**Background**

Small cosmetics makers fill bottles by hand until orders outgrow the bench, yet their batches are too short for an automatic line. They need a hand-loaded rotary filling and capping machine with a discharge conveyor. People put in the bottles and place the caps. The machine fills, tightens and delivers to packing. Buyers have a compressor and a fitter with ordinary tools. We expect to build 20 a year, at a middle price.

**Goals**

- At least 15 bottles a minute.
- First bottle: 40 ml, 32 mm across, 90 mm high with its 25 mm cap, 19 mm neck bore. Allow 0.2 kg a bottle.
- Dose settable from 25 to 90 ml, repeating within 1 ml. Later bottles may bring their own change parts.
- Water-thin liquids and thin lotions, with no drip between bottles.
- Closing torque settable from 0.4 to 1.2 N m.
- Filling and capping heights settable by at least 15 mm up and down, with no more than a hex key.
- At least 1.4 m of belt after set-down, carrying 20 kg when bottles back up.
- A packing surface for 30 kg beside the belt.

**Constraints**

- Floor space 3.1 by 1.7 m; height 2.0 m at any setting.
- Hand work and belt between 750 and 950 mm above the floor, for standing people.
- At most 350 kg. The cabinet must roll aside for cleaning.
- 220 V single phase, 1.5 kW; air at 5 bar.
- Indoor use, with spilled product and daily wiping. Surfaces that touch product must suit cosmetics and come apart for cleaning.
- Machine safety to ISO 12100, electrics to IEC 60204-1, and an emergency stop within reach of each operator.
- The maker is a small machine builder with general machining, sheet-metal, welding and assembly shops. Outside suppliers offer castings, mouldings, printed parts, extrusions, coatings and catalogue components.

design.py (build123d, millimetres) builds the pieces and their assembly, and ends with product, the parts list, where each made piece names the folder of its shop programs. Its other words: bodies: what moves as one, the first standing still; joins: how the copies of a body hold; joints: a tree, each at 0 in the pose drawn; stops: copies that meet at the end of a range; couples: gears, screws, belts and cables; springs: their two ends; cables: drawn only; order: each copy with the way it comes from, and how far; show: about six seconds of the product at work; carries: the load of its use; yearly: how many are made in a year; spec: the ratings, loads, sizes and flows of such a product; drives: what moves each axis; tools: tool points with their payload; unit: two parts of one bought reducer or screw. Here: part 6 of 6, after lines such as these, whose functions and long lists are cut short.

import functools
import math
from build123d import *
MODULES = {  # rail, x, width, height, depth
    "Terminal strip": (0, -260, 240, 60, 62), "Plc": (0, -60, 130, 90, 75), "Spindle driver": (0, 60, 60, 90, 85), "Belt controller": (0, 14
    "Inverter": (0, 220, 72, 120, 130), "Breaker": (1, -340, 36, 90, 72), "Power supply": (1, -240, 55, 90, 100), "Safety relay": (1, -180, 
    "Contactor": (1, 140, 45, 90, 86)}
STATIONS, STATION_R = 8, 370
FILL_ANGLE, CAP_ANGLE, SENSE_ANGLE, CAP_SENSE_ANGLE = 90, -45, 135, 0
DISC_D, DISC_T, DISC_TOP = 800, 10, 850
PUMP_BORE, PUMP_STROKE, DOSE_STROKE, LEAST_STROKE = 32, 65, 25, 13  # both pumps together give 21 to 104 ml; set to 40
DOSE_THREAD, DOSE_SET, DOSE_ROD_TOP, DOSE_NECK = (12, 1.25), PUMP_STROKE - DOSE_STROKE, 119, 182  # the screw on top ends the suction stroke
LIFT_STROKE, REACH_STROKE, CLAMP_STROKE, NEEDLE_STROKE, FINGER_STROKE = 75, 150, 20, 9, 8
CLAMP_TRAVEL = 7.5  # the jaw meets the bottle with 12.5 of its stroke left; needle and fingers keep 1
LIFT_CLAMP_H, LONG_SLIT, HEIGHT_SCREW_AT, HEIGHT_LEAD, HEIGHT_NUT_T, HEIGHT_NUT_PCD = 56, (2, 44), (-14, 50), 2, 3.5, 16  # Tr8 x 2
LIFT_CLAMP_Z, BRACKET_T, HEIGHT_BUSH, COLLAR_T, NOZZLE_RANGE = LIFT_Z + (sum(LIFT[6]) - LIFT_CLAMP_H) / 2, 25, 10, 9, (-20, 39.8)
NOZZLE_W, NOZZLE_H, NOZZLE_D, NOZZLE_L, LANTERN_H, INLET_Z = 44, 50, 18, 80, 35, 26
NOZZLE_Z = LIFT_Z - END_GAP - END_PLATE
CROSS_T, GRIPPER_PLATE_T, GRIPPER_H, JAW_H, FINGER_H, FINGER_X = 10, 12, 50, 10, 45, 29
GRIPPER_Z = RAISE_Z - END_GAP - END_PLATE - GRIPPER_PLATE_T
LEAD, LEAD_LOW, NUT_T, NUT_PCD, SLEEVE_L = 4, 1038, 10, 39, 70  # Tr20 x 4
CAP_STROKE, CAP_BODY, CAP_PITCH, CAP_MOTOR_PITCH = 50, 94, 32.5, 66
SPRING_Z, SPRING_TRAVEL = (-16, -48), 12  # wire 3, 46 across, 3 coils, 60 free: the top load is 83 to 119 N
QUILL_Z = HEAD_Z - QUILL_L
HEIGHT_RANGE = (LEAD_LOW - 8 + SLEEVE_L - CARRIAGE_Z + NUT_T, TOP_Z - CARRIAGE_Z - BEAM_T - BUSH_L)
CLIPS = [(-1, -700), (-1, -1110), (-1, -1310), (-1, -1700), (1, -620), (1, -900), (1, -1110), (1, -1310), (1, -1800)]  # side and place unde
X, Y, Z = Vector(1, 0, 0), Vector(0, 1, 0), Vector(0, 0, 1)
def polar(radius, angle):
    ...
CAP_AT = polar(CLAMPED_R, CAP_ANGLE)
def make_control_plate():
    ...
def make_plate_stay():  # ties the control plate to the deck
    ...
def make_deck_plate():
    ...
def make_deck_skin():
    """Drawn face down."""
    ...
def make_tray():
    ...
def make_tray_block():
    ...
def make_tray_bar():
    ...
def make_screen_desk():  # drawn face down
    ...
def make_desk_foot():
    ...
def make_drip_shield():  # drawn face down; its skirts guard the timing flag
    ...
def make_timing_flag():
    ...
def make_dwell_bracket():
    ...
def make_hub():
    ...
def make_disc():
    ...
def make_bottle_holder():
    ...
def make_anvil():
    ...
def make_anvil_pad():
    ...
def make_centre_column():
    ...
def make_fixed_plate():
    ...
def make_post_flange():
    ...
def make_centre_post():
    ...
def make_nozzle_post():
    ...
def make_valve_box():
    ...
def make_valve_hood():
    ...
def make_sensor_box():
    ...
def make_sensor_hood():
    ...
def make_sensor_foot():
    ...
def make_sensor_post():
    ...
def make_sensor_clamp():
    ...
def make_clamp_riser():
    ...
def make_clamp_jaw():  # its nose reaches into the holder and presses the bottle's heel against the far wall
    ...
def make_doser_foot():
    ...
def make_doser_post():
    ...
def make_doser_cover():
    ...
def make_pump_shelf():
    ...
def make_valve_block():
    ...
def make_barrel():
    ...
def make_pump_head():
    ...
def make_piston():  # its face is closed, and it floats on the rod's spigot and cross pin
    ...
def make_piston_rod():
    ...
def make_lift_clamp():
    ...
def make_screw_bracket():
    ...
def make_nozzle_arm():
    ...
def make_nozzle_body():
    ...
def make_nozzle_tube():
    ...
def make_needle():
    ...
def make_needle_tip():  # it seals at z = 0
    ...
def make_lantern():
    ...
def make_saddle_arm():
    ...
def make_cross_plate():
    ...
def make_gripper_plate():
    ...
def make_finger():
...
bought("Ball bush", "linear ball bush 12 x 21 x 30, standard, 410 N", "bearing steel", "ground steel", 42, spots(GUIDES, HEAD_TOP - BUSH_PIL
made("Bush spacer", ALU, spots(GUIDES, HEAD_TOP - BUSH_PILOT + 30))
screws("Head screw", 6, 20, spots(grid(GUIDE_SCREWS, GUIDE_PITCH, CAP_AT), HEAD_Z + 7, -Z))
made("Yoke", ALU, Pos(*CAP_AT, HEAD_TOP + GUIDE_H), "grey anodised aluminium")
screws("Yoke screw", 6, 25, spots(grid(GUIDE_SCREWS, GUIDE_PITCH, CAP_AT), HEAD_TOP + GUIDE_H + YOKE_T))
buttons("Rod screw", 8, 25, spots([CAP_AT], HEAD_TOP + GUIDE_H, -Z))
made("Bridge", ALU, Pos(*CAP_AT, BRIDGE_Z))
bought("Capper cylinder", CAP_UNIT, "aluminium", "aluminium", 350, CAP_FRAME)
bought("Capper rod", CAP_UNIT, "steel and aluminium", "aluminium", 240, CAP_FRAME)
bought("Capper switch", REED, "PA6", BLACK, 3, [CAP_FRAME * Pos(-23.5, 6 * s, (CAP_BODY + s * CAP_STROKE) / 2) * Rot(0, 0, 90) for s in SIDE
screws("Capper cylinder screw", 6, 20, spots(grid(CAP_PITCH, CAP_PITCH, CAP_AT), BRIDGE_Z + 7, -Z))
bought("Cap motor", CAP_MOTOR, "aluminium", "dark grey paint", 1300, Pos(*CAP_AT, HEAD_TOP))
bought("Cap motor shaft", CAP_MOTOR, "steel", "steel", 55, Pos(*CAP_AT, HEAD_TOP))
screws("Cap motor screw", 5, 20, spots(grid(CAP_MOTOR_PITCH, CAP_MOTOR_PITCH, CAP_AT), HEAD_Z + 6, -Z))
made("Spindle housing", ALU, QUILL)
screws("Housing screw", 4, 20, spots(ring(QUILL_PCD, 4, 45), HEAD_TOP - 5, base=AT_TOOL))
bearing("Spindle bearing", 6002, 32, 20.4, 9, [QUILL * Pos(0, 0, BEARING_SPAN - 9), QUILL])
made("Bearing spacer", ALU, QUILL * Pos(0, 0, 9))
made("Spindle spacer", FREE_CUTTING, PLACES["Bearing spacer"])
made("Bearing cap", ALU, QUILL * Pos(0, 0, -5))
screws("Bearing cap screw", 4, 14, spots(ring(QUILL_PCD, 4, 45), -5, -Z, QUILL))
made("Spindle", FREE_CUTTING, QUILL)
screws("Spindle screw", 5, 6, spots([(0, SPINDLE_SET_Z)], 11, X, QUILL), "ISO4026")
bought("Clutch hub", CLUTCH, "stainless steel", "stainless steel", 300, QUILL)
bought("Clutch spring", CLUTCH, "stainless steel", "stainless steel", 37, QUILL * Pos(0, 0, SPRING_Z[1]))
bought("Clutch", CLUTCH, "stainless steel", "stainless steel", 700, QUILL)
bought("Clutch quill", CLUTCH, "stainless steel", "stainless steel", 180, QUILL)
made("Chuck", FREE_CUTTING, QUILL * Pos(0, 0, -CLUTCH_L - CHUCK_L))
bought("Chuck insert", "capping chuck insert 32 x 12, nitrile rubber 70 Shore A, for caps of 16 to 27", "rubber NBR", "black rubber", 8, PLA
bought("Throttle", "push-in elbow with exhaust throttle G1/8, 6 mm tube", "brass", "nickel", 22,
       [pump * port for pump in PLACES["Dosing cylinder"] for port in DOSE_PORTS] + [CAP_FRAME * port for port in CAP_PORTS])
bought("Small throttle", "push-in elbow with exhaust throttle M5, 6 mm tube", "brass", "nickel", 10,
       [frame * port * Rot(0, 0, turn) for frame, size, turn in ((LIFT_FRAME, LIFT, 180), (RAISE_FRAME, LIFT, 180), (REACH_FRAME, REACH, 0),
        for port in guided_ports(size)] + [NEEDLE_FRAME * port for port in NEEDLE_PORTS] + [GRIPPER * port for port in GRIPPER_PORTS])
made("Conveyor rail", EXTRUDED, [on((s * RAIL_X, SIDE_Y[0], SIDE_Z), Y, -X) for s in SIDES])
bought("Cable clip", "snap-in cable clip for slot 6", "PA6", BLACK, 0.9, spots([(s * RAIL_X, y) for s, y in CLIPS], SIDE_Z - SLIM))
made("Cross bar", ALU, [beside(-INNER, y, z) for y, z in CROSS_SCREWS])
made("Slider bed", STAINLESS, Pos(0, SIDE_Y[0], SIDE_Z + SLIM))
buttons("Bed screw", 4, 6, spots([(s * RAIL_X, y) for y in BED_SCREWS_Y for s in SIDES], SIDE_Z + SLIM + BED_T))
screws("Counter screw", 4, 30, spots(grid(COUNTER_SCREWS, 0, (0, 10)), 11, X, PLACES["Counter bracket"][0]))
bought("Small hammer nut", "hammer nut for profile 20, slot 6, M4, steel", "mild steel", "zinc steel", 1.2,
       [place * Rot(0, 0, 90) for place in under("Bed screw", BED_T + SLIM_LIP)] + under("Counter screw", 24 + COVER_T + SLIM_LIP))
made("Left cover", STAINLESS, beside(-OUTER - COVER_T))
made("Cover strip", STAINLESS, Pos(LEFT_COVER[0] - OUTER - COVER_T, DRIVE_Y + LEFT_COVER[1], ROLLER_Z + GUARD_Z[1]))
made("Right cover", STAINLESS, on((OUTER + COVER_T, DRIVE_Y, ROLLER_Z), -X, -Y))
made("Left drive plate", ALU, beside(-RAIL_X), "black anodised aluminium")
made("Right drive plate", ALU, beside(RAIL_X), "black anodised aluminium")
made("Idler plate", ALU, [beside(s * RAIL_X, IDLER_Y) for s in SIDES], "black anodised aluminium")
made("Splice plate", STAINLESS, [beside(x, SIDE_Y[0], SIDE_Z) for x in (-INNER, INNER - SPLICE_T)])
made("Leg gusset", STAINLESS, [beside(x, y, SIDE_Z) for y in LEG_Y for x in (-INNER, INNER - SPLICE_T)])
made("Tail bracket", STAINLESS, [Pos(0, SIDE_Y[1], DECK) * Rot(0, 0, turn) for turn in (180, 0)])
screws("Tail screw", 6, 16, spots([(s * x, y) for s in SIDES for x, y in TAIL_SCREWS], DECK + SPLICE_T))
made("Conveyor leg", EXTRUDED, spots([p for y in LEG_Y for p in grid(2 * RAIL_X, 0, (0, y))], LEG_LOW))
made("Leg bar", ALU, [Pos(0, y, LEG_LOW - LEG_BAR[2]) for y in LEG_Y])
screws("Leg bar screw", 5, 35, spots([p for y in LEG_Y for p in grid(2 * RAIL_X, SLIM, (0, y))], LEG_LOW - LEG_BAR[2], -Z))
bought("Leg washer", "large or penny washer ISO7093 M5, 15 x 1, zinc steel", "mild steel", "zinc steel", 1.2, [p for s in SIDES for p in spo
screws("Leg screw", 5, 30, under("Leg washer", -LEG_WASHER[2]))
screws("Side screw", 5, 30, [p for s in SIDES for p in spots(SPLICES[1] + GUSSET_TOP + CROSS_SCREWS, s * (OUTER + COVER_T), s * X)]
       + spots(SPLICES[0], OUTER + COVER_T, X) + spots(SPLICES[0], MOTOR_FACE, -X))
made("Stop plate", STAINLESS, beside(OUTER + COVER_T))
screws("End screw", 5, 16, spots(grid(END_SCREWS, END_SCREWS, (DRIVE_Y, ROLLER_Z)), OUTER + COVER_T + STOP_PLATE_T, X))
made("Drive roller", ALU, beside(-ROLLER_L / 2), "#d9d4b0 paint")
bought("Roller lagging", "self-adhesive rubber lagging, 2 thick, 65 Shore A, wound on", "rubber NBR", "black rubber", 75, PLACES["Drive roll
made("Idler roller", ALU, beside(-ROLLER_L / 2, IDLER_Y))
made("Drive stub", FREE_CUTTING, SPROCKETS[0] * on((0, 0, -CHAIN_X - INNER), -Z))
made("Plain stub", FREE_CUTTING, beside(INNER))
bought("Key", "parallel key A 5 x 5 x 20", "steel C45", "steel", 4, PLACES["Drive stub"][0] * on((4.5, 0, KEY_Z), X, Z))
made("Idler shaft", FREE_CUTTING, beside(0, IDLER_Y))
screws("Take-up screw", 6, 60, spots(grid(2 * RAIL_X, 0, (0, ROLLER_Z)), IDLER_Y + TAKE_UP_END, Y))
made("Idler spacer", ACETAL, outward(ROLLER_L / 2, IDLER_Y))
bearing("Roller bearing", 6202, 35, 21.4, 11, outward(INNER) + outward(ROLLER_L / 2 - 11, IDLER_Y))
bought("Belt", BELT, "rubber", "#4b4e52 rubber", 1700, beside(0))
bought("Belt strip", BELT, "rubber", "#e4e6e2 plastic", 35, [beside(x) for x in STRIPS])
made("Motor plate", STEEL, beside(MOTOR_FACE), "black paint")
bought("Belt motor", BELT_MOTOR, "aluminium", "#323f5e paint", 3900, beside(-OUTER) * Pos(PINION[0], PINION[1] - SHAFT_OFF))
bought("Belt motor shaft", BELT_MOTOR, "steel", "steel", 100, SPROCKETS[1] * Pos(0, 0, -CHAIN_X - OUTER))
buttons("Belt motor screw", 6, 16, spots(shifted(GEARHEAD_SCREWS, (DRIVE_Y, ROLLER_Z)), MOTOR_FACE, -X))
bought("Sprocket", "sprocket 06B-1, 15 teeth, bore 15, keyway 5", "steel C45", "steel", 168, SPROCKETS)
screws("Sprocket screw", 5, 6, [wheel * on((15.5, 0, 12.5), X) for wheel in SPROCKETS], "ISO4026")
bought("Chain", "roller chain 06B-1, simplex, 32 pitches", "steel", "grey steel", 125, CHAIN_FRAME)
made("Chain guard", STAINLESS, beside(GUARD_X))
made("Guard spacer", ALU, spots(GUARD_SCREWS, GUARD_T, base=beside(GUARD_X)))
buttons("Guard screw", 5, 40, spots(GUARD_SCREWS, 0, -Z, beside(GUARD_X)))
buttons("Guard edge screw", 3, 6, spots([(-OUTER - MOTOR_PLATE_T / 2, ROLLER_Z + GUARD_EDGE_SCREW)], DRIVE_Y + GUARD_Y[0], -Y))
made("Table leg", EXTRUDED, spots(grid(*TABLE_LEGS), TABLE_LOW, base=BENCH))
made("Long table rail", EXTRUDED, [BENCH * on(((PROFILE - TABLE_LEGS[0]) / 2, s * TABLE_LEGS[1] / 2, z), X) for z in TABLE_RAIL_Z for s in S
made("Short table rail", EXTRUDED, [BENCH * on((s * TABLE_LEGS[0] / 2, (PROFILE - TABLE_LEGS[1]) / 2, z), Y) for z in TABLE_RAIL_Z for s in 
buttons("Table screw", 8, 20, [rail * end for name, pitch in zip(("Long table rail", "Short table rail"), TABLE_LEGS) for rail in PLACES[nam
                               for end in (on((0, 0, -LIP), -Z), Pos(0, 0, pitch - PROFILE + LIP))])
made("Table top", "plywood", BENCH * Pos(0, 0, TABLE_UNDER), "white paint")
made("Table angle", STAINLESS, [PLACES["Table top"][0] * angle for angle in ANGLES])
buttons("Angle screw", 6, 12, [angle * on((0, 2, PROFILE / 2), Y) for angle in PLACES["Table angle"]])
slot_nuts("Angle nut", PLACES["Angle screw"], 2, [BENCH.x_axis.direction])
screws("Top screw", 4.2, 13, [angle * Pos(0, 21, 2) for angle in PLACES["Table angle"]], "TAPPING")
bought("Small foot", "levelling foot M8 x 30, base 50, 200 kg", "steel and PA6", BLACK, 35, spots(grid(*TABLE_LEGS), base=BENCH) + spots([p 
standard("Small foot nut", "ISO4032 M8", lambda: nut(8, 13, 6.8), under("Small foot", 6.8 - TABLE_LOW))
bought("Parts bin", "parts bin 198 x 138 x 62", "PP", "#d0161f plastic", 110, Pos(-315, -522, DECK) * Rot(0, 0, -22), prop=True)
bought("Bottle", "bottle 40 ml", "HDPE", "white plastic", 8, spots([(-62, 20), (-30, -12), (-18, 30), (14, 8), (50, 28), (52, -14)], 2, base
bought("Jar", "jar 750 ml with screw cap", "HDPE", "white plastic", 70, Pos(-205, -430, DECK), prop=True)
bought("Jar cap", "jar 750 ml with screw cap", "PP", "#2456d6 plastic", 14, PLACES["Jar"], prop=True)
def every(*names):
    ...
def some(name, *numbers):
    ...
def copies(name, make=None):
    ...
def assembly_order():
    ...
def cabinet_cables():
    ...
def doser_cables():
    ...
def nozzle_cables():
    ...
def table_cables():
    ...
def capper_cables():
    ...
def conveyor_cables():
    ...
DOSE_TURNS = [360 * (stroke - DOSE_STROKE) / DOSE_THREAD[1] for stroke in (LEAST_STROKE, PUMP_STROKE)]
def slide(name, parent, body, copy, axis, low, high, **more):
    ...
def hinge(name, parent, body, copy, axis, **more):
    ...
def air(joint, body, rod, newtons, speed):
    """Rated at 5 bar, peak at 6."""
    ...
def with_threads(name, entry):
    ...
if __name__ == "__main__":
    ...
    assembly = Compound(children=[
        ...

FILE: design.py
        *copies("Lock nut", make_lock_nut),  # Lock nut
        *copies("Deck plate", make_deck_plate),  # Deck plate
        *copies("Deck corner screw"),  # Deck corner screw
        *copies("Deck screw"),  # Deck screw
        *copies("Deck nut"),  # Deck nut
        *copies("Deck skin", make_deck_skin),  # Deck skin
        *copies("Skin screw"),  # Skin screw
        *copies("Inlet screw"),  # Inlet screw
        *copies("Pump grommet"),  # Pump grommet
        *copies("Capper grommet"),  # Capper grommet
        *copies("Carriage grommet"),  # Carriage grommet
        *copies("Motor grommet"),  # Motor grommet
        *copies("Dwell grommet"),  # Dwell grommet
        *copies("Centre grommet"),  # Centre grommet
        *copies("Nozzle grommet"),  # Nozzle grommet
        *copies("Button grommet"),  # Button grommet
        *copies("Stop grommet"),  # Stop grommet
        *copies("Screen grommet"),  # Screen grommet
        *copies("Mains grommet"),  # Mains grommet
        *copies("Deck bush", make_deck_bush),  # Deck bush
        *copies("Tray block", make_tray_block),  # Tray block
        *copies("Tray bar", make_tray_bar),  # Tray bar
        *copies("Tray", make_tray),  # Tray
        *copies("Tray screw"),  # Tray screw
        *copies("Stop box", make_stop_box),  # Stop box
        *copies("Stop head", make_stop_head),  # Stop head
        *copies("Reset button", make_reset_button),  # Reset button
        *copies("Stop box screw"),  # Stop box screw
        *copies("Far stop screw"),  # Far stop screw
        *copies("Isolator", make_isolator),  # Isolator
        *copies("Isolator screw"),  # Isolator screw
        *copies("Desk foot", make_desk_foot),  # Desk foot
        *copies("Desk foot screw"),  # Desk foot screw
        *copies("Screen desk", make_screen_desk),  # Screen desk
        *copies("Desk screw"),  # Desk screw
        *copies("Touch screen", make_touch_screen),  # Touch screen
        *copies("Screen screw"),  # Screen screw
        *copies("Control plate", make_control_plate),  # Control plate
        *copies("Control plate screw"),  # Control plate screw
        *copies("Control plate nut"),  # Control plate nut
        *copies("Plate stay", make_plate_stay),  # Plate stay
        *copies("Stay screw"),  # Stay screw
        *copies("Stay nut"),  # Stay nut
        *copies("Din rail", make_din_rail),  # Din rail
        *copies("Wire duct", make_wire_duct),  # Wire duct
        *copies("Plate clinch nut"),  # Plate clinch nut
        *copies("Rail screw"),  # Rail screw
        *copies("Terminal strip"),  # Terminal strip
        *copies("Plc"),  # Plc
        *copies("Spindle driver"),  # Spindle driver
        *copies("Belt controller"),  # Belt controller
        *copies("Inverter"),  # Inverter
        *copies("Breaker"),  # Breaker
        *copies("Power supply"),  # Power supply
        *copies("Safety relay"),  # Safety relay
        *copies("Contactor"),  # Contactor
        *copies("Lower island", make_lower_island),  # Lower island
        *copies("Earth tag", make_earth_tag),  # Earth tag
        *copies("Earth lock washer"),  # Earth lock washer
        *copies("Earth screw"),  # Earth screw
        *copies("Bond screw"),  # Bond screw
        *copies("Bond nut"),  # Bond nut
        *copies("Mains plug", make_mains_plug),  # Mains plug
        *copies("Air unit screw"),  # Air unit screw
        *copies("Indexer housing", make_indexer_housing),  # Indexer housing
        *copies("Indexer turret", make_indexer_turret),  # Indexer turret
        *copies("Indexer cam", make_indexer_cam),  # Indexer cam
        *copies("Turret bearing", make_turret_bearing),  # Turret bearing
        *copies("Cam bearing", make_cam_bearing),  # Cam bearing
        *copies("Indexer screw"),  # Indexer screw
        *copies("Indexer dowel"),  # Indexer dowel
        *copies("Index motor", make_index_motor),  # Index motor
        *copies("Index motor sleeve", make_index_motor_sleeve),  # Index motor sleeve
        *copies("Cam end washer"),  # Cam end washer
        *copies("Cam end screw"),  # Cam end screw
        *copies("Index motor screw"),  # Index motor screw
        *copies("Timing flag", make_timing_flag),  # Timing flag
        *copies("Flag screw"),  # Flag screw
        *copies("Dwell bracket", make_dwell_bracket),  # Dwell bracket
        *copies("Dwell screw"),  # Dwell screw
        *copies("Dwell switch", make_dwell_switch),  # Dwell switch
        *copies("Drip shield", make_drip_shield),  # Drip shield
        *copies("Shield screw"),  # Shield screw
        *copies("Anvil", make_anvil),  # Anvil
        *copies("Anvil nut"),  # Anvil nut
        *copies("Anvil pad", make_anvil_pad),  # Anvil pad
        *copies("Pad screw"),  # Pad screw
        *copies("Hub", make_hub),  # Hub
        *copies("Hub screw"),  # Hub screw
        *copies("Hub dowel"),  # Hub dowel
        *copies("Disc", make_disc),  # Disc
        *copies("Disc screw"),  # Disc screw
        *copies("Bottle holder", make_bottle_holder),  # Bottle holder
        *copies("Holder screw"),  # Holder screw
        *copies("Centre column", make_centre_column),  # Centre column
        *copies("Centre screw"),  # Centre screw
        *copies("Core dowel"),  # Core dowel
        *copies("Fixed plate", make_fixed_plate),  # Fixed plate
        *copies("Plate dowel"),  # Plate dowel
        *copies("Stand dowel"),  # Stand dowel
        *copies("Post flange", make_post_flange),  # Post flange
        *copies("Centre flange screw"),  # Centre flange screw
        *copies("Rear flange screw"),  # Rear flange screw
        *copies("Post set screw"),  # Post set screw
        *copies("Centre post", make_centre_post),  # Centre post
        *copies("Valve box", make_valve_box),  # Valve box
        *copies("Sensor box", make_sensor_box),  # Sensor box
        *copies("Valve hood", make_valve_hood),  # Valve hood
        *copies("Sensor hood", make_sensor_hood),  # Sensor hood
        *copies("Box screw"),  # Box screw
        *copies("Hood screw"),  # Hood screw
        *copies("Box clinch nut"),  # Box clinch nut
        *copies("Edge trim", make_edge_trim),  # Edge trim
        *copies("Upper island", make_upper_island),  # Upper island
        *copies("Distributor", make_distributor),  # Distributor
        *copies("Box unit screw"),  # Box unit screw
        *copies("Box unit nut"),  # Box unit nut
        *copies("Clamp riser", make_clamp_riser),  # Clamp riser
        *copies("Clamp cylinder", make_clamp_cylinder),  # Clamp cylinder
        *copies("Clamp slide", make_clamp_slide),  # Clamp slide
        *copies("Clamp screw"),  # Clamp screw
        *copies("Clamp jaw", make_clamp_jaw),  # Clamp jaw
        *copies("Jaw lining", make_jaw_lining),  # Jaw lining
        *copies("Jaw screw"),  # Jaw screw
        *copies("Sensor foot", make_sensor_foot),  # Sensor foot
        *copies("Sensor foot screw"),  # Sensor foot screw
        *copies("Sensor set screw"),  # Sensor set screw
        *copies("Sensor post", make_sensor_post),  # Sensor post
        *copies("Counter bracket", make_counter_bracket),  # Counter bracket
        *copies("Sensor clamp", make_sensor_clamp),  # Sensor clamp
        *copies("Photo sensor", make_photo_sensor),  # Photo sensor
        *copies("Star knob", make_star_knob),  # Star knob
        *copies("Doser foot", make_doser_foot),  # Doser foot
        *copies("Doser post", make_doser_post),  # Doser post
        *copies("Pump shelf", make_pump_shelf),  # Pump shelf
        *copies("Doser cover", make_doser_cover),  # Doser cover
        *copies("Doser screw"),  # Doser screw
        *copies("Doser cover screw"),  # Doser cover screw
        *copies("Start button", make_start_button),  # Start button
        *copies("Mode switch", make_mode_switch),  # Mode switch
        *copies("Button nut", make_button_nut),  # Button nut
        *copies("Valve block", make_valve_block),  # Valve block
        *copies("Suction valve", make_suction_valve),  # Suction valve
        *copies("Delivery valve", make_delivery_valve),  # Delivery valve
        *copies("Barrel", make_barrel),  # Barrel
        *copies("Barrel seal"),  # Barrel seal
        *copies("Pump head", make_pump_head),  # Pump head
        *copies("Tie rod"),  # Tie rod
        *copies("Tie nut"),  # Tie nut
        *copies("Dosing cylinder", make_dosing_cylinder),  # Dosing cylinder
        *copies("Dosing rod", make_dosing_rod),  # Dosing rod
        *copies("Dose screw", make_dose_screw),  # Dose screw
        *copies("Dose nut", make_dose_nut),  # Dose nut
        *copies("Band switch", make_band_switch),  # Band switch
        *copies("Piston rod", make_piston_rod),  # Piston rod
        *copies("Piston", make_piston),  # Piston
        *copies("Piston seal"),  # Piston seal
        *copies("Piston pin"),  # Piston pin
        *copies("Nozzle post", make_nozzle_post),  # Nozzle post
        *copies("Lift clamp", make_lift_clamp),  # Lift clamp
        *copies("Screw bracket", make_screw_bracket),  # Screw bracket
        *copies("Height screw", make_height_screw),  # Height screw
        *copies("Height nut", make_height_nut),  # Height nut
        *copies("Height nut screw"),  # Height nut screw
        *copies("Height bush", make_height_bush),  # Height bush
        *copies("Height collar", make_height_collar),  # Height collar
        *copies("Small handwheel", make_small_handwheel),  # Small handwheel
        *copies("Small wheel screw"),  # Small wheel screw
        *copies("Lift cylinder", make_lift_cylinder),  # Lift cylinder
        *copies("Lift slide", make_lift_slide),  # Lift slide
        *copies("Lift switch"),  # Lift switch
        *copies("Lift screw"),  # Lift screw
        *copies("Nozzle arm", make_nozzle_arm),  # Nozzle arm
        *copies("Nozzle screw"),  # Nozzle screw
        *copies("Nozzle body", make_nozzle_body),  # Nozzle body
        *copies("Nozzle tube", make_nozzle_tube),  # Nozzle tube
        *copies("Nozzle seal"),  # Nozzle seal
        *copies("Needle", make_needle),  # Needle
        *copies("Needle tip", make_needle_tip),  # Needle tip
        *copies("Needle seal"),  # Needle seal
        *copies("Lantern", make_lantern),  # Lantern
        *copies("Lantern screw"),  # Lantern screw
        *copies("Needle cylinder", make_needle_cylinder),  # Needle cylinder
        *copies("Needle rod", make_needle_rod),  # Needle rod
        *copies("Needle cylinder screw"),  # Needle cylinder screw
        *copies("Hose elbow", make_hose_elbow),  # Hose elbow
        *copies("Saddle arm", make_saddle_arm),  # Saddle arm
        *copies("Slit screw"),  # Slit screw
        *copies("Key pin"),  # Key pin
        *copies("Reach cylinder", make_reach_cylinder),  # Reach cylinder
        *copies("Reach slide", make_reach_slide),  # Reach slide
        *copies("Reach switch"),  # Reach switch
        *copies("Reach screw"),  # Reach screw
        *copies("Cross plate", make_cross_plate),  # Cross plate
        *copies("Cross plate screw"),  # Cross plate screw
        *copies("Gripper plate", make_gripper_plate),  # Gripper plate
        *copies("Gripper plate screw"),  # Gripper plate screw
        *copies("Gripper", make_gripper),  # Gripper
        *copies("Gripper jaw", make_gripper_jaw),  # Gripper jaw
        *copies("Gripper screw"),  # Gripper screw
        *copies("Finger", make_finger),  # Finger
        *copies("Finger screw"),  # Finger screw
        *copies("Clamp switch"),  # Clamp switch
        *copies("Gripper switch"),  # Gripper switch
        *copies("Needle switch"),  # Needle switch
        *copies("Capper base", make_capper_base),  # Capper base
        *copies("Capper base screw"),  # Capper base screw
        *copies("Column", make_column),  # Column
        *copies("Column foot screw"),  # Column foot screw
        *copies("Column top screw"),  # Column top screw
        *copies("Top plate", make_top_plate),  # Top plate
        *copies("Carriage", make_carriage),  # Carriage
        *copies("Column bush", make_column_bush),  # Column bush
        *copies("Lead screw", make_lead_screw),  # Lead screw
        *copies("Lead nut", make_lead_nut),  # Lead nut
        *copies("Lead nut screw"),  # Lead nut screw
        *copies("Stop sleeve", make_stop_sleeve),  # Stop sleeve
        *copies("Sleeve screw"),  # Sleeve screw
        *copies("Lead bush", make_lead_bush),  # Lead bush
        *copies("Thrust seat", make_thrust_seat),  # Thrust seat
        *copies("Thrust washer", make_thrust_washer),  # Thrust washer
        *copies("Thrust nut", make_thrust_nut),  # Thrust nut
        *copies("Thrust block", make_thrust_block),  # Thrust block
        *copies("Lock block", make_lock_block),  # Lock block
        *copies("Lock screw"),  # Lock screw
        *copies("Clamping lever", make_clamping_lever),  # Clamping lever
        *copies("Handwheel", make_handwheel),  # Handwheel
        *copies("Handwheel screw"),  # Handwheel screw
        *copies("Guide rod", make_guide_rod),  # Guide rod
        *copies("Guide foot screw"),  # Guide foot screw
        *copies("Guide top screw"),  # Guide top screw
        *copies("Head plate", make_head_plate),  # Head plate
        *copies("Guide block", make_guide_block),  # Guide block
        *copies("Ball bush"),  # Ball bush
        *copies("Bush spacer", make_bush_spacer),  # Bush spacer
        *copies("Head screw"),  # Head screw
        *copies("Yoke", make_yoke),  # Yoke
        *copies("Yoke screw"),  # Yoke screw
        *copies("Rod screw"),  # Rod screw
        *copies("Bridge", make_bridge),  # Bridge
        *copies("Capper cylinder", make_capper_cylinder),  # Capper cylinder
        *copies("Capper rod", make_capper_rod),  # Capper rod
        *copies("Capper switch"),  # Capper switch
        *copies("Capper cylinder screw"),  # Capper cylinder screw
        *copies("Cap motor", make_cap_motor),  # Cap motor
        *copies("Cap motor shaft", make_cap_motor_shaft),  # Cap motor shaft
        *copies("Cap motor screw"),  # Cap motor screw
        *copies("Spindle housing", make_spindle_housing),  # Spindle housing
        *copies("Housing screw"),  # Housing screw
        *copies("Spindle bearing inner ring"),  # Spindle bearing inner ring
        *copies("Spindle bearing outer ring"),  # Spindle bearing outer ring
        *copies("Bearing spacer", make_bearing_spacer),  # Bearing spacer
        *copies("Spindle spacer", make_spindle_spacer),  # Spindle spacer
        *copies("Bearing cap", make_bearing_cap),  # Bearing cap
        *copies("Bearing cap screw"),  # Bearing cap screw
        *copies("Spindle", make_spindle),  # Spindle
        *copies("Spindle screw"),  # Spindle screw
        *copies("Clutch hub", make_clutch_hub),  # Clutch hub
        *copies("Clutch spring", make_clutch_spring),  # Clutch spring
        *copies("Clutch", make_clutch),  # Clutch
        *copies("Clutch quill", make_clutch_quill),  # Clutch quill
        *copies("Chuck", make_chuck),  # Chuck
        *copies("Chuck insert", make_chuck_insert),  # Chuck insert
        *copies("Throttle", make_throttle),  # Throttle
        *copies("Small throttle", make_small_throttle),  # Small throttle
        *copies("Conveyor rail", make_conveyor_rail),  # Conveyor rail
        *copies("Cable clip", make_cable_clip),  # Cable clip
        *copies("Reach tie", make_reach_tie),  # Reach tie
        *copies("Column tie", make_column_tie),  # Column tie
        *copies("Cross bar", make_cross_bar),  # Cross bar
        *copies("Slider bed", make_slider_bed),  # Slider bed
        *copies("Bed screw"),  # Bed screw
        *copies("Counter screw"),  # Counter screw
        *copies("Small hammer nut", make_small_hammer_nut),  # Small hammer nut
        *copies("Left cover", make_left_cover),  # Left cover
        *copies("Cover strip", make_cover_strip),  # Cover strip
        *copies("Right cover", make_right_cover),  # Right cover
        *copies("Left drive plate", make_left_drive_plate),  # Left drive plate
        *copies("Right drive plate", make_right_drive_plate),  # Right drive plate
        *copies("Idler plate", make_idler_plate),  # Idler plate
        *copies("Splice plate", make_splice_plate),  # Splice plate
        *copies("Leg gusset", make_leg_gusset),  # Leg gusset
        *copies("Tail bracket", make_tail_bracket),  # Tail bracket
        *copies("Tail screw"),  # Tail screw
        *copies("Conveyor leg", make_conveyor_leg),  # Conveyor leg
        *copies("Leg bar", make_leg_bar),  # Leg bar
        *copies("Leg bar screw"),  # Leg bar screw
        *copies("Leg washer"),  # Leg washer
        *copies("Leg screw"),  # Leg screw
        *copies("Side screw"),  # Side screw
        *copies("Stop plate", make_stop_plate),  # Stop plate
        *copies("End screw"),  # End screw
        *copies("Drive roller", make_drive_roller),  # Drive roller
        *copies("Roller lagging", make_roller_lagging),  # Roller lagging
        *copies("Idler roller", make_idler_roller),  # Idler roller
        *copies("Drive stub", make_drive_stub),  # Drive stub
        *copies("Plain stub", make_plain_stub),  # Plain stub
        *copies("Key", make_key),  # Key
        *copies("Idler shaft", make_idler_shaft),  # Idler shaft
        *copies("Take-up screw"),  # Take-up screw
        *copies("Idler spacer", make_idler_spacer),  # Idler spacer
        *copies("Roller bearing inner ring"),  # Roller bearing inner ring
        *copies("Roller bearing outer ring"),  # Roller bearing outer ring
        *copies("Belt", make_belt),  # Belt
        *copies("Belt strip", make_belt_strip),  # Belt strip
        *copies("Motor plate", make_motor_plate),  # Motor plate
        *copies("Belt motor", make_belt_motor),  # Belt motor
        *copies("Belt motor shaft", make_belt_motor_shaft),  # Belt motor shaft
        *copies("Belt motor screw"),  # Belt motor screw
        *copies("Sprocket", make_sprocket),  # Sprocket
        *copies("Sprocket screw"),  # Sprocket screw
        *copies("Chain", make_chain),  # Chain
        *copies("Chain guard", make_chain_guard),  # Chain guard
        *copies("Guard spacer", make_guard_spacer),  # Guard spacer
        *copies("Guard screw"),  # Guard screw
        *copies("Guard edge screw"),  # Guard edge screw
        *copies("Table leg", make_table_leg),  # Table leg
        *copies("Long table rail", make_long_table_rail),  # Long table rail
        *copies("Short table rail", make_short_table_rail),  # Short table rail
        *copies("Table screw"),  # Table screw
        *copies("Table top", make_table_top),  # Table top
        *copies("Table angle", make_table_angle),  # Table angle
        *copies("Angle screw"),  # Angle screw
        *copies("Angle nut"),  # Angle nut
        *copies("Top screw"),  # Top screw
        *copies("Small foot", make_small_foot),  # Small foot
        *copies("Small foot nut"),  # Small foot nut
        *copies("Parts bin", make_parts_bin),  # Parts bin
        *copies("Bottle", make_bottle),  # Bottle
        *copies("Jar", make_jar),  # Jar
        *copies("Jar cap", make_jar_cap),  # Jar cap
    ])

product = {
    "name": "Rotary pneumatic filling and capping machine with conveyor",
    "yearly": 20,

    "pieces": {name: with_threads(name, entry) for name, entry in PIECES.items()},
    "bodies": {
        "frame": ["Deck plate-1"],  # also the loose table, and the castors, buttons and locking knobs as set
        "disc": every("Indexer turret", "Hub", "Hub screw", "Hub dowel", "Disc", "Disc screw", "Bottle holder", "Holder screw"),
        "camshaft": every("Indexer cam", "Index motor sleeve", "Cam end washer", "Cam end screw", "Timing flag", "Flag screw"),
        **{f"piston {k}": [f"{name}-{k}" for name in ("Dosing rod", "Piston rod", "Piston", "Piston pin")] + some("Piston seal", 2 * k - 1, 2 * k) for k in (1, 2)},
        **{f"dose screw {k}": some("Dose screw", k) for k in (1, 2)},
        "nozzle wheel": every("Height screw", "Height collar", "Small handwheel", "Small wheel screw"),
        "nozzle saddle": ["Lift cylinder-1", "Key pin-4", *some("Slit screw", 1, 2), *some("Lift switch", 1, 2), *some("Lift screw", 1, 2, 3, 4), *some("Small throttle", 1, 2),
                          *every("Lift clamp", "Height nut", "Height nut screw")],
        "nozzle": ["Lift slide-1", *some("Small throttle", 9, 10), *every("Nozzle arm", "Nozzle screw", "Nozzle body", "Nozzle tube", "Nozzle seal", "Needle seal", "Lantern", "Lantern screw",
                                                                          "Needle cylinder", "Needle switch", "Needle cylinder screw", "Hose elbow")],
        "needle": every("Needle rod", "Needle", "Needle tip"),
        "handwheel": every("Lead screw", "Stop sleeve", "Sleeve screw", "Thrust washer", "Thrust nut", "Handwheel", "Handwheel screw"),
        "carriage": some("Throttle", 5, 6) + every("Carriage", "Column bush", "Lead nut", "Lead nut screw", "Guide rod", "Guide foot screw", "Guide top screw", "Bridge",
                                                   "Carriage grommet", "Capper cylinder", "Capper switch", "Capper cylinder screw"),
        "capping head": every("Capper rod", "Yoke", "Yoke screw", "Rod screw", "Guide block", "Ball bush", "Bush spacer", "Head plate", "Head screw", "Cap motor", "Cap motor screw",
                              "Spindle housing", "Housing screw", "Spindle bearing outer ring", "Bearing spacer", "Bearing cap", "Bearing cap screw"),
        "spindle": every("Cap motor shaft", "Spindle", "Spindle spacer", "Spindle screw", "Spindle bearing inner ring", "Clutch hub", "Clutch spring"),
        "chuck": every("Clutch", "Clutch quill", "Chuck", "Chuck insert"),
        "bottle clamp": every("Clamp slide", "Clamp jaw", "Jaw lining", "Jaw screw"),
        "cross slide": ["Lift cylinder-2", *some("Lift switch", 3, 4), *some("Lift screw", 5, 6, 7, 8), *some("Small throttle", 3, 4), *every("Reach slide", "Cross plate", "Cross plate screw")],
        "gripper": ["Lift slide-2", *some("Small throttle", 11, 12), *every("Gripper plate", "Gripper plate screw", "Gripper", "Gripper switch", "Gripper screw")],
        **{f"finger {k}": [f"Gripper jaw-{k}", f"Finger-{k}", *some("Finger screw", 2 * k - 1, 2 * k)] for k in (1, 2)},
        "drive roller": ["Sprocket-1", "Sprocket screw-1", *some("Roller bearing inner ring", 1, 2), *every("Drive roller", "Roller lagging", "Drive stub", "Plain stub", "Key")],
        "pinion": ["Belt motor shaft-1", "Sprocket-2", "Sprocket screw-2"],
        "idler": ["Idler roller-1", *some("Roller bearing outer ring", 3, 4)],
        **{f"door {k}": [f"Door-{k}", f"Door knob-{k}", f"Door nut-{8 + k}", *some("Door leaf", 2 * k - 1, 2 * k), *every("Hinge screw")[4 + 4 * k:8 + 4 * k],
                         *every("Door nut")[4 * k - 4:4 * k], f"Lock barrel-{k}", f"Lock nut-{k}",
                         f"Bond screw-{3 + k}", f"Bond nut-{3 + k}", f"Earth tag-{4 + k}", f"Earth lock washer-{4 + k}"] for k in (1, 2)},
        **{f"lock {k}": some("Lock plug", k) for k in (1, 2)},
    },
    "joins": [
        ["Doser post-1", "Doser foot-1", "weld"], ["Doser post-1", "Pump shelf-1", "weld"], ["Cover strip-1", "Left cover-1", "weld"],  # TIG
        ["Rating plate-1", "Front panel-1", "glue"], ["Jaw lining-1", "Clamp jaw-1", "glue"], ["Roller lagging-1", "Drive roller-1", "glue"],
        ["Chuck insert-1", "Chuck-1", "press"],
        ["Saddle arm-1", "Centre post-1", "clamp"], ["Screw bracket-1", "Nozzle post-1", "clamp"], *[[copy, "Height screw-1", "clamp"] for copy in every("Height collar")],
        *[[copy, "Carriage-1", "press"] for copy in every("Column bush")],
        *[[copy, "Drive roller-1", "press"] for copy in every("Drive stub", "Plain stub")],
        *[[copy, "Control plate-1", "press"] for copy in every("Plate clinch nut")],
        *[[copy, ("Valve box-1", "Sensor box-1")[k // 4], "press"] for k, copy in enumerate(every("Box clinch nut"))],
        # Rubber and plastic bushes are drawn as they sit, without their oversize
        *[[copy, "Deck plate-1", "press"] for copy in every("Pump grommet", "Capper grommet", "Motor grommet", "Dwell grommet", "Screen grommet", "Mains grommet", "Deck bush")],
        *[[f"Stop grommet-{k + 1}", seat + "-1", "press"] for k, seat in enumerate(("Deck plate", "Deck plate", "Stop plate"))],
        *[[copy, "Screw bracket-1", "press"] for copy in every("Height bush")],
        ["Centre grommet-1", "Centre post-1", "press"], ["Nozzle grommet-1", "Nozzle post-1", "press"], ["Button grommet-1", "Doser foot-1", "press"],
        ["Carriage grommet-1", "Carriage-1", "press"],
        *[[copy, "Reach cylinder-1", "tie"] for copy in every("Reach tie")], *[[copy, "Column-2", "tie"] for copy in every("Column tie")],
        ["Edge trim-1", "Valve box-1", "press"], ["Edge trim-2", "Sensor box-1", "press"], ["Lead bush-1", "Top plate-1", "press"],
        # Dowels (m6 in H7) and inner rings (on k5) are light fits, drawn at their nominal size
        *[[copy, "Deck plate-1", "press"] for copy in every("Indexer dowel", "Stand dowel")],
        ["Core dowel-1", "Indexer housing-1", "press"], *[[copy, "Centre column-1", "press"] for copy in every("Plate dowel")],
        *[[pin, seat, "press"] for pin, seat in zip(every("Key pin", "Piston pin"), every(*KEYED, "Piston rod"))],
        *[[copy, "Hub-1", "press"] for copy in every("Hub dowel")],
        *[[copy, "Spindle-1", "press"] for copy in every("Spindle bearing inner ring")],
        *[[f"Roller bearing inner ring-{k + 1}", seat + "-1", "press"] for k, seat in enumerate(("Drive stub", "Plain stub", "Idler shaft", "Idler shaft"))],
        *[[f"Roller bearing outer ring-{k + 1}", seat + "-1", "press"] for k, seat in enumerate(("Left drive plate", "Right drive plate", "Idler roller", "Idler roller"))],
        *[[copy, f"Conveyor rail-{1 + (side > 0)}", "snap"] for copy, (side, _) in zip(every("Cable clip"), CLIPS)],
        *[[copy, f"Din rail-{size[0] + 1}", "snap"] for name, size in MODULES.items() for copy in every(name)],
        *[[copy, f"{cylinder}-{k // 2 + 1}", "clamp"] for switch, cylinder in {"Band": "Dosing cylinder", **SWITCHED}.items() for k, copy in enumerate(every(switch + " switch"))],
        ["Parts bin-1", "Deck skin-1", "rests"], ["Jar-1", "Deck skin-1", "rests"], *[[copy, "Parts bin-1", "rests"] for copy in every("Bottle")],
    ],
    "joints": [
        hinge("index", "frame", "disc", "Disc-1", Z),
        hinge("cam", "frame", "camshaft", "Indexer cam-1", X),
        *[slide(f"dose {k}", "frame", f"piston {k}", f"Dosing rod-{k}", -Z, -DOSE_SET, DOSE_STROKE, after={f"dose setting {k}": DOSE_TURNS[1]}) for k in (1, 2)],
        *[hinge(f"dose setting {k}", "frame", f"dose screw {k}", f"Dose nut-{k}", Z, type="screw", pitch=DOSE_THREAD[1], range=DOSE_TURNS, after={f"dose {k}": DOSE_STROKE},
                holds_by=[f"Dose nut-{k}", f"Dose screw-{k}"]) for k in (1, 2)],
        hinge("nozzle wheel", "frame", "nozzle wheel", "Height bush-1", Z, range=[-360 * z / HEIGHT_LEAD for z in NOZZLE_RANGE[::-1]], holds_by=["Lift clamp-1", "Nozzle post-1"]),
        slide("nozzle height", "frame", "nozzle saddle", "Lift clamp-1", Z, *NOZZLE_RANGE),
        slide("nozzle lift", "nozzle saddle", "nozzle", "Lift slide-1", -Z, 0, LIFT_STROKE),
        slide("needle", "nozzle", "needle", "Needle rod-1", Z, 0, NEEDLE_STROKE),
        hinge("handwheel", "frame", "handwheel", "Lead bush-1", Z, range=[-360 * z / LEAD for z in HEIGHT_RANGE[::-1]], holds_by=["Clamping lever-1", "Lead screw-1"]),
        slide("capper height", "frame", "carriage", "Carriage-1", Z, *HEIGHT_RANGE),
        slide("capper stroke", "carriage", "capping head", "Capper rod-1", -Z, 0, CAP_STROKE),
        hinge("cap spindle", "capping head", "spindle", "Spindle-1", -Z),
        slide("top load", "spindle", "chuck", "Clutch spring-1", Z, 0, SPRING_TRAVEL),
        slide("bottle clamp", "frame", "bottle clamp", "Clamp slide-1", Vector(polar(1, CAP_ANGLE)), 0, CLAMP_STROKE),
        slide("reach", "frame", "cross slide", "Reach slide-1", -Y, 0, REACH_STROKE),
        slide("raise", "cross slide", "gripper", "Lift slide-2", -Z, 0, LIFT_STROKE),
        *[slide(f"grip {k}", "gripper", f"finger {k}", f"Gripper jaw-{k}", way, 0, FINGER_STROKE) for k, way in ((1, -X), (2, X))],
        hinge("belt", "frame", "drive roller", "Drive roller-1", X),
        hinge("belt motor", "frame", "pinion", "Belt motor shaft-1", X),
        hinge("idler", "frame", "idler", "Idler roller-1", X),
        *[hinge(f"door {k}", "frame", f"door {k}", f"Door leaf-{2 * k}", way, range=[0, 180], after={f"lock {k}": 90}) for k, way in ((1, -Z), (2, Z))],
        *[hinge(f"lock {k}", f"door {k}", f"lock {k}", f"Lock plug-{k}", Y, range=[0, 90], holds_by=[f"Lock barrel-{k}", f"Lock plug-{k}"]) for k in (1, 2)],
    ],
    "stops": [
        {"joint": "capper height", "at": HEIGHT_RANGE[0], "between": ["Lead nut-1", "Stop sleeve-1"]},
        {"joint": "capper height", "at": HEIGHT_RANGE[1], "between": ["Column bush-1", "Top plate-1"]},
        {"joint": "nozzle height", "at": NOZZLE_RANGE[0], "between": ["Height nut screw-1", "Height collar-1"]},
        {"joint": "nozzle height", "at": NOZZLE_RANGE[1], "between": ["Lift clamp-1", "Height collar-2"]},
        *[{"joint": f"dose {k}", "at": -DOSE_SET, "between": [f"Dosing rod-{k}", f"Dose screw-{k}"]} for k in (1, 2)],  # at 0 with the screw as drawn
        *[{"joint": f"door {k}", "at": 0, "between": [f"Door-{k}", f"Door catch-{3 - k}"]} for k in (1, 2)],
    ],
    "couples": [
        # The mean ratio: the disc steps during 270 degrees of the cam and stands locked for 90
        {"follows": "cam", "drive": "index", "ratio": STATIONS, "between": ["Indexer cam-1", "Indexer turret-1"], "unit": True},
        {"follows": "capper height", "drive": "handwheel", "ratio": -LEAD / 360, "between": ["Lead nut-1", "Lead screw-1"], "unit": True},
        {"follows": "nozzle height", "drive": "nozzle wheel", "ratio": -HEIGHT_LEAD / 360, "between": ["Height nut-1", "Height screw-1"], "unit": True},
        {"follows": "belt motor", "drive": "belt", "between": ["Sprocket-2", "Sprocket-1"], "belt": "Chain-1"},
        {"follows": "idler", "drive": "belt", "between": ["Idler roller-1", "Roller lagging-1"], "belt": "Belt-1"},
    ],
    "springs": [{"copy": "Clutch spring-1", "from": ["spindle", [*CAP_AT, QUILL_Z + SPRING_Z[0]]], "to": ["chuck", [*CAP_AT, QUILL_Z + SPRING_Z[1]]]}],
    # The index motor's 10.4 N m give 62 N m on the disc over the 270 degree index; a step needs 25, and the inverter trips at one and a half times rated.
    "drives": [  # the clutch limits the spindle; cylinders count their weaker stroke
        {"joint": "index", "by": ["Index motor-1", "Index motor sleeve-1"], "rated": 60, "peak": 90, "speed": 90, "brake": True},
        *[air(f"dose {k}", f"Dosing cylinder-{k}", f"Dosing rod-{k}", 550, 100) for k in (1, 2)],
        air("nozzle lift", "Lift cylinder-1", "Lift slide-1", 235, 150),
        air("needle", "Needle cylinder-1", "Needle rod-1", 75, 100),
        air("capper stroke", "Capper cylinder-1", "Capper rod-1", 345, 150),
        {"joint": "cap spindle", "by": ["Cap motor-1", "Cap motor shaft-1"], "rated": 1.3, "peak": 1.4, "speed": 1800},
        air("bottle clamp", "Clamp cylinder-1", "Clamp slide-1", 150, 100),
        air("reach", "Reach cylinder-1", "Reach slide-1", 118, 300),
        air("raise", "Lift cylinder-2", "Lift slide-2", 235, 300),
        *[air(f"grip {k}", "Gripper-1", f"Gripper jaw-{k}", 40, 50) for k in (1, 2)],
        {"joint": "belt", "by": ["Belt motor-1", "Belt motor shaft-1"], "rated": 8, "peak": 9, "speed": 336},
    ],
    "tools": [{"on": "Gripper-1", "at": [0, -STATION_R, GRIPPER_Z - GRIPPER_H - JAW_H - FINGER_H / 2], "payload_kg": 0.2},
              {"on": "Bottle holder-1", "at": [STATION_R, 0, DISC_TOP + 40], "payload_kg": 0.2}],
    # 220 V, 10 A: plug, isolator, breaker (C10, 30 mA), terminal strip; from there the power supply (0.6 A) and two contactors (12 A) in series.
    # 220 V behind the contactors: inverter (2 A) to the index motor and its brake, 8 mm cable; belt controller (0.7 A) to the belt motor, 7 mm;
    #   spindle driver (1.2 A) to the cap motor and its Hall sensors, 7 mm. One RS-485 line from the PLC commands all three.
    # 24 V, 4.2 A, from the power supply over the terminal strip: PLC 0.4 A, fan 0.25 A, touch screen 0.25 A (6 mm), safety relay 0.1 A.
    # 24 V behind the safety relay, each on a lead of its own: both contactor coils, the dump valve (4 mm), and the PLC's outputs to nine valves, 0.4 A (7 mm to each island).
    # PLC inputs: start, mode, dwell switch and belt counter (4 mm each); nine reed switches of the pumps, nozzle, needle and capper (3 mm each); safety relay and pressure switch;
    #   over the distributor (7 mm) the bottle and cap sensors and the six reed switches of transfer head, gripper and clamp.
    # The three stop buttons (5 mm) open the safety relay, which watches the contactors' mirror contacts. The air is dumped from clamp, gripper and every down stroke;
    #   after a reset it comes back slowly, and nothing runs before the start button. Earth: terminal strip to screws of their own in the deck, each panel and each door.
    #   Motors are earthed by their cables, the control plate by the earth terminal on its rail.
    # Air, 5 bar: shop air into the regulator outside the cabinet, 8 mm tube through an 8 mm union to each island, two 6 mm tubes to each cylinder.
    # Lines that flex are polyurethane tube and fine-stranded cable. Spiral wrap binds each loom, and the needle's lead to its tube; it isn't drawn
    "cables": cabinet_cables() + doser_cables() + nozzle_cables() + table_cables() + capper_cables() + conveyor_cables(),
    "order": assembly_order(),
    "carries": [{"on": ["Slider bed-1"], "newtons": 200}, {"on": ["Table top-1"], "newtons": 300}, {"on": ["Tray-2"], "newtons": 50}],
    "show": [
        {"move": {"index": -45, "belt": 150}, "seconds": 0.7},
        {"move": {"nozzle lift": LIFT_STROKE, "bottle clamp": CLAMP_TRAVEL, "capper stroke": CAP_STROKE - 8, "raise": LIFT_STROKE, "belt": 280}, "seconds": 0.6},
        {"move": {"needle": NEEDLE_STROKE, "capper stroke": CAP_STROKE, "top load": 8, "grip 1": 7, "grip 2": 7, "belt": 320}, "seconds": 0.2},
        {"move": {"dose 1": DOSE_STROKE, "dose 2": DOSE_STROKE, "cap spindle": 1080, "top load": 4, "belt": 580}, "seconds": 1.2},  # the cap runs down 4
        {"move": {"needle": 0, "capper stroke": CAP_STROKE - 4, "top load": 0, "belt": 610}, "seconds": 0.15},
        {"move": {"nozzle lift": 0, "capper stroke": 0, "raise": 0, "belt": 740}, "seconds": 0.6},
        {"move": {"bottle clamp": 0, "reach": REACH_STROKE, "dose 1": 0, "dose 2": 0, "belt": 870}, "seconds": 0.6},  # the clamp opens once the chuck is clear
        {"move": {"raise": LIFT_STROKE, "belt": 960}, "seconds": 0.4},
        {"move": {"grip 1": 0, "grip 2": 0, "belt": 1000}, "seconds": 0.2},
        {"move": {"raise": 0, "belt": 1090}, "seconds": 0.4},
        {"move": {"reach": 0, "index": -90, "belt": 1240}, "seconds": 0.7},
        {"move": {"handwheel": -1800, "nozzle wheel": -1800}, "seconds": 1.2},
    ],
    "spec": {"grams": 305000,
             "volts": 220, "watts": 1500,
             "flows": [{"of": "water", "bar": 8, "in": [NOZZLE_W / 2 + 19, STATION_R, NOZZLE_Z + INLET_Z + 29], "out": [0, STATION_R, NOZZLE_Z - NOZZLE_L + 1],
                        "open": {"needle": NEEDLE_STROKE}, "shut": {"needle": 0}}]},
}
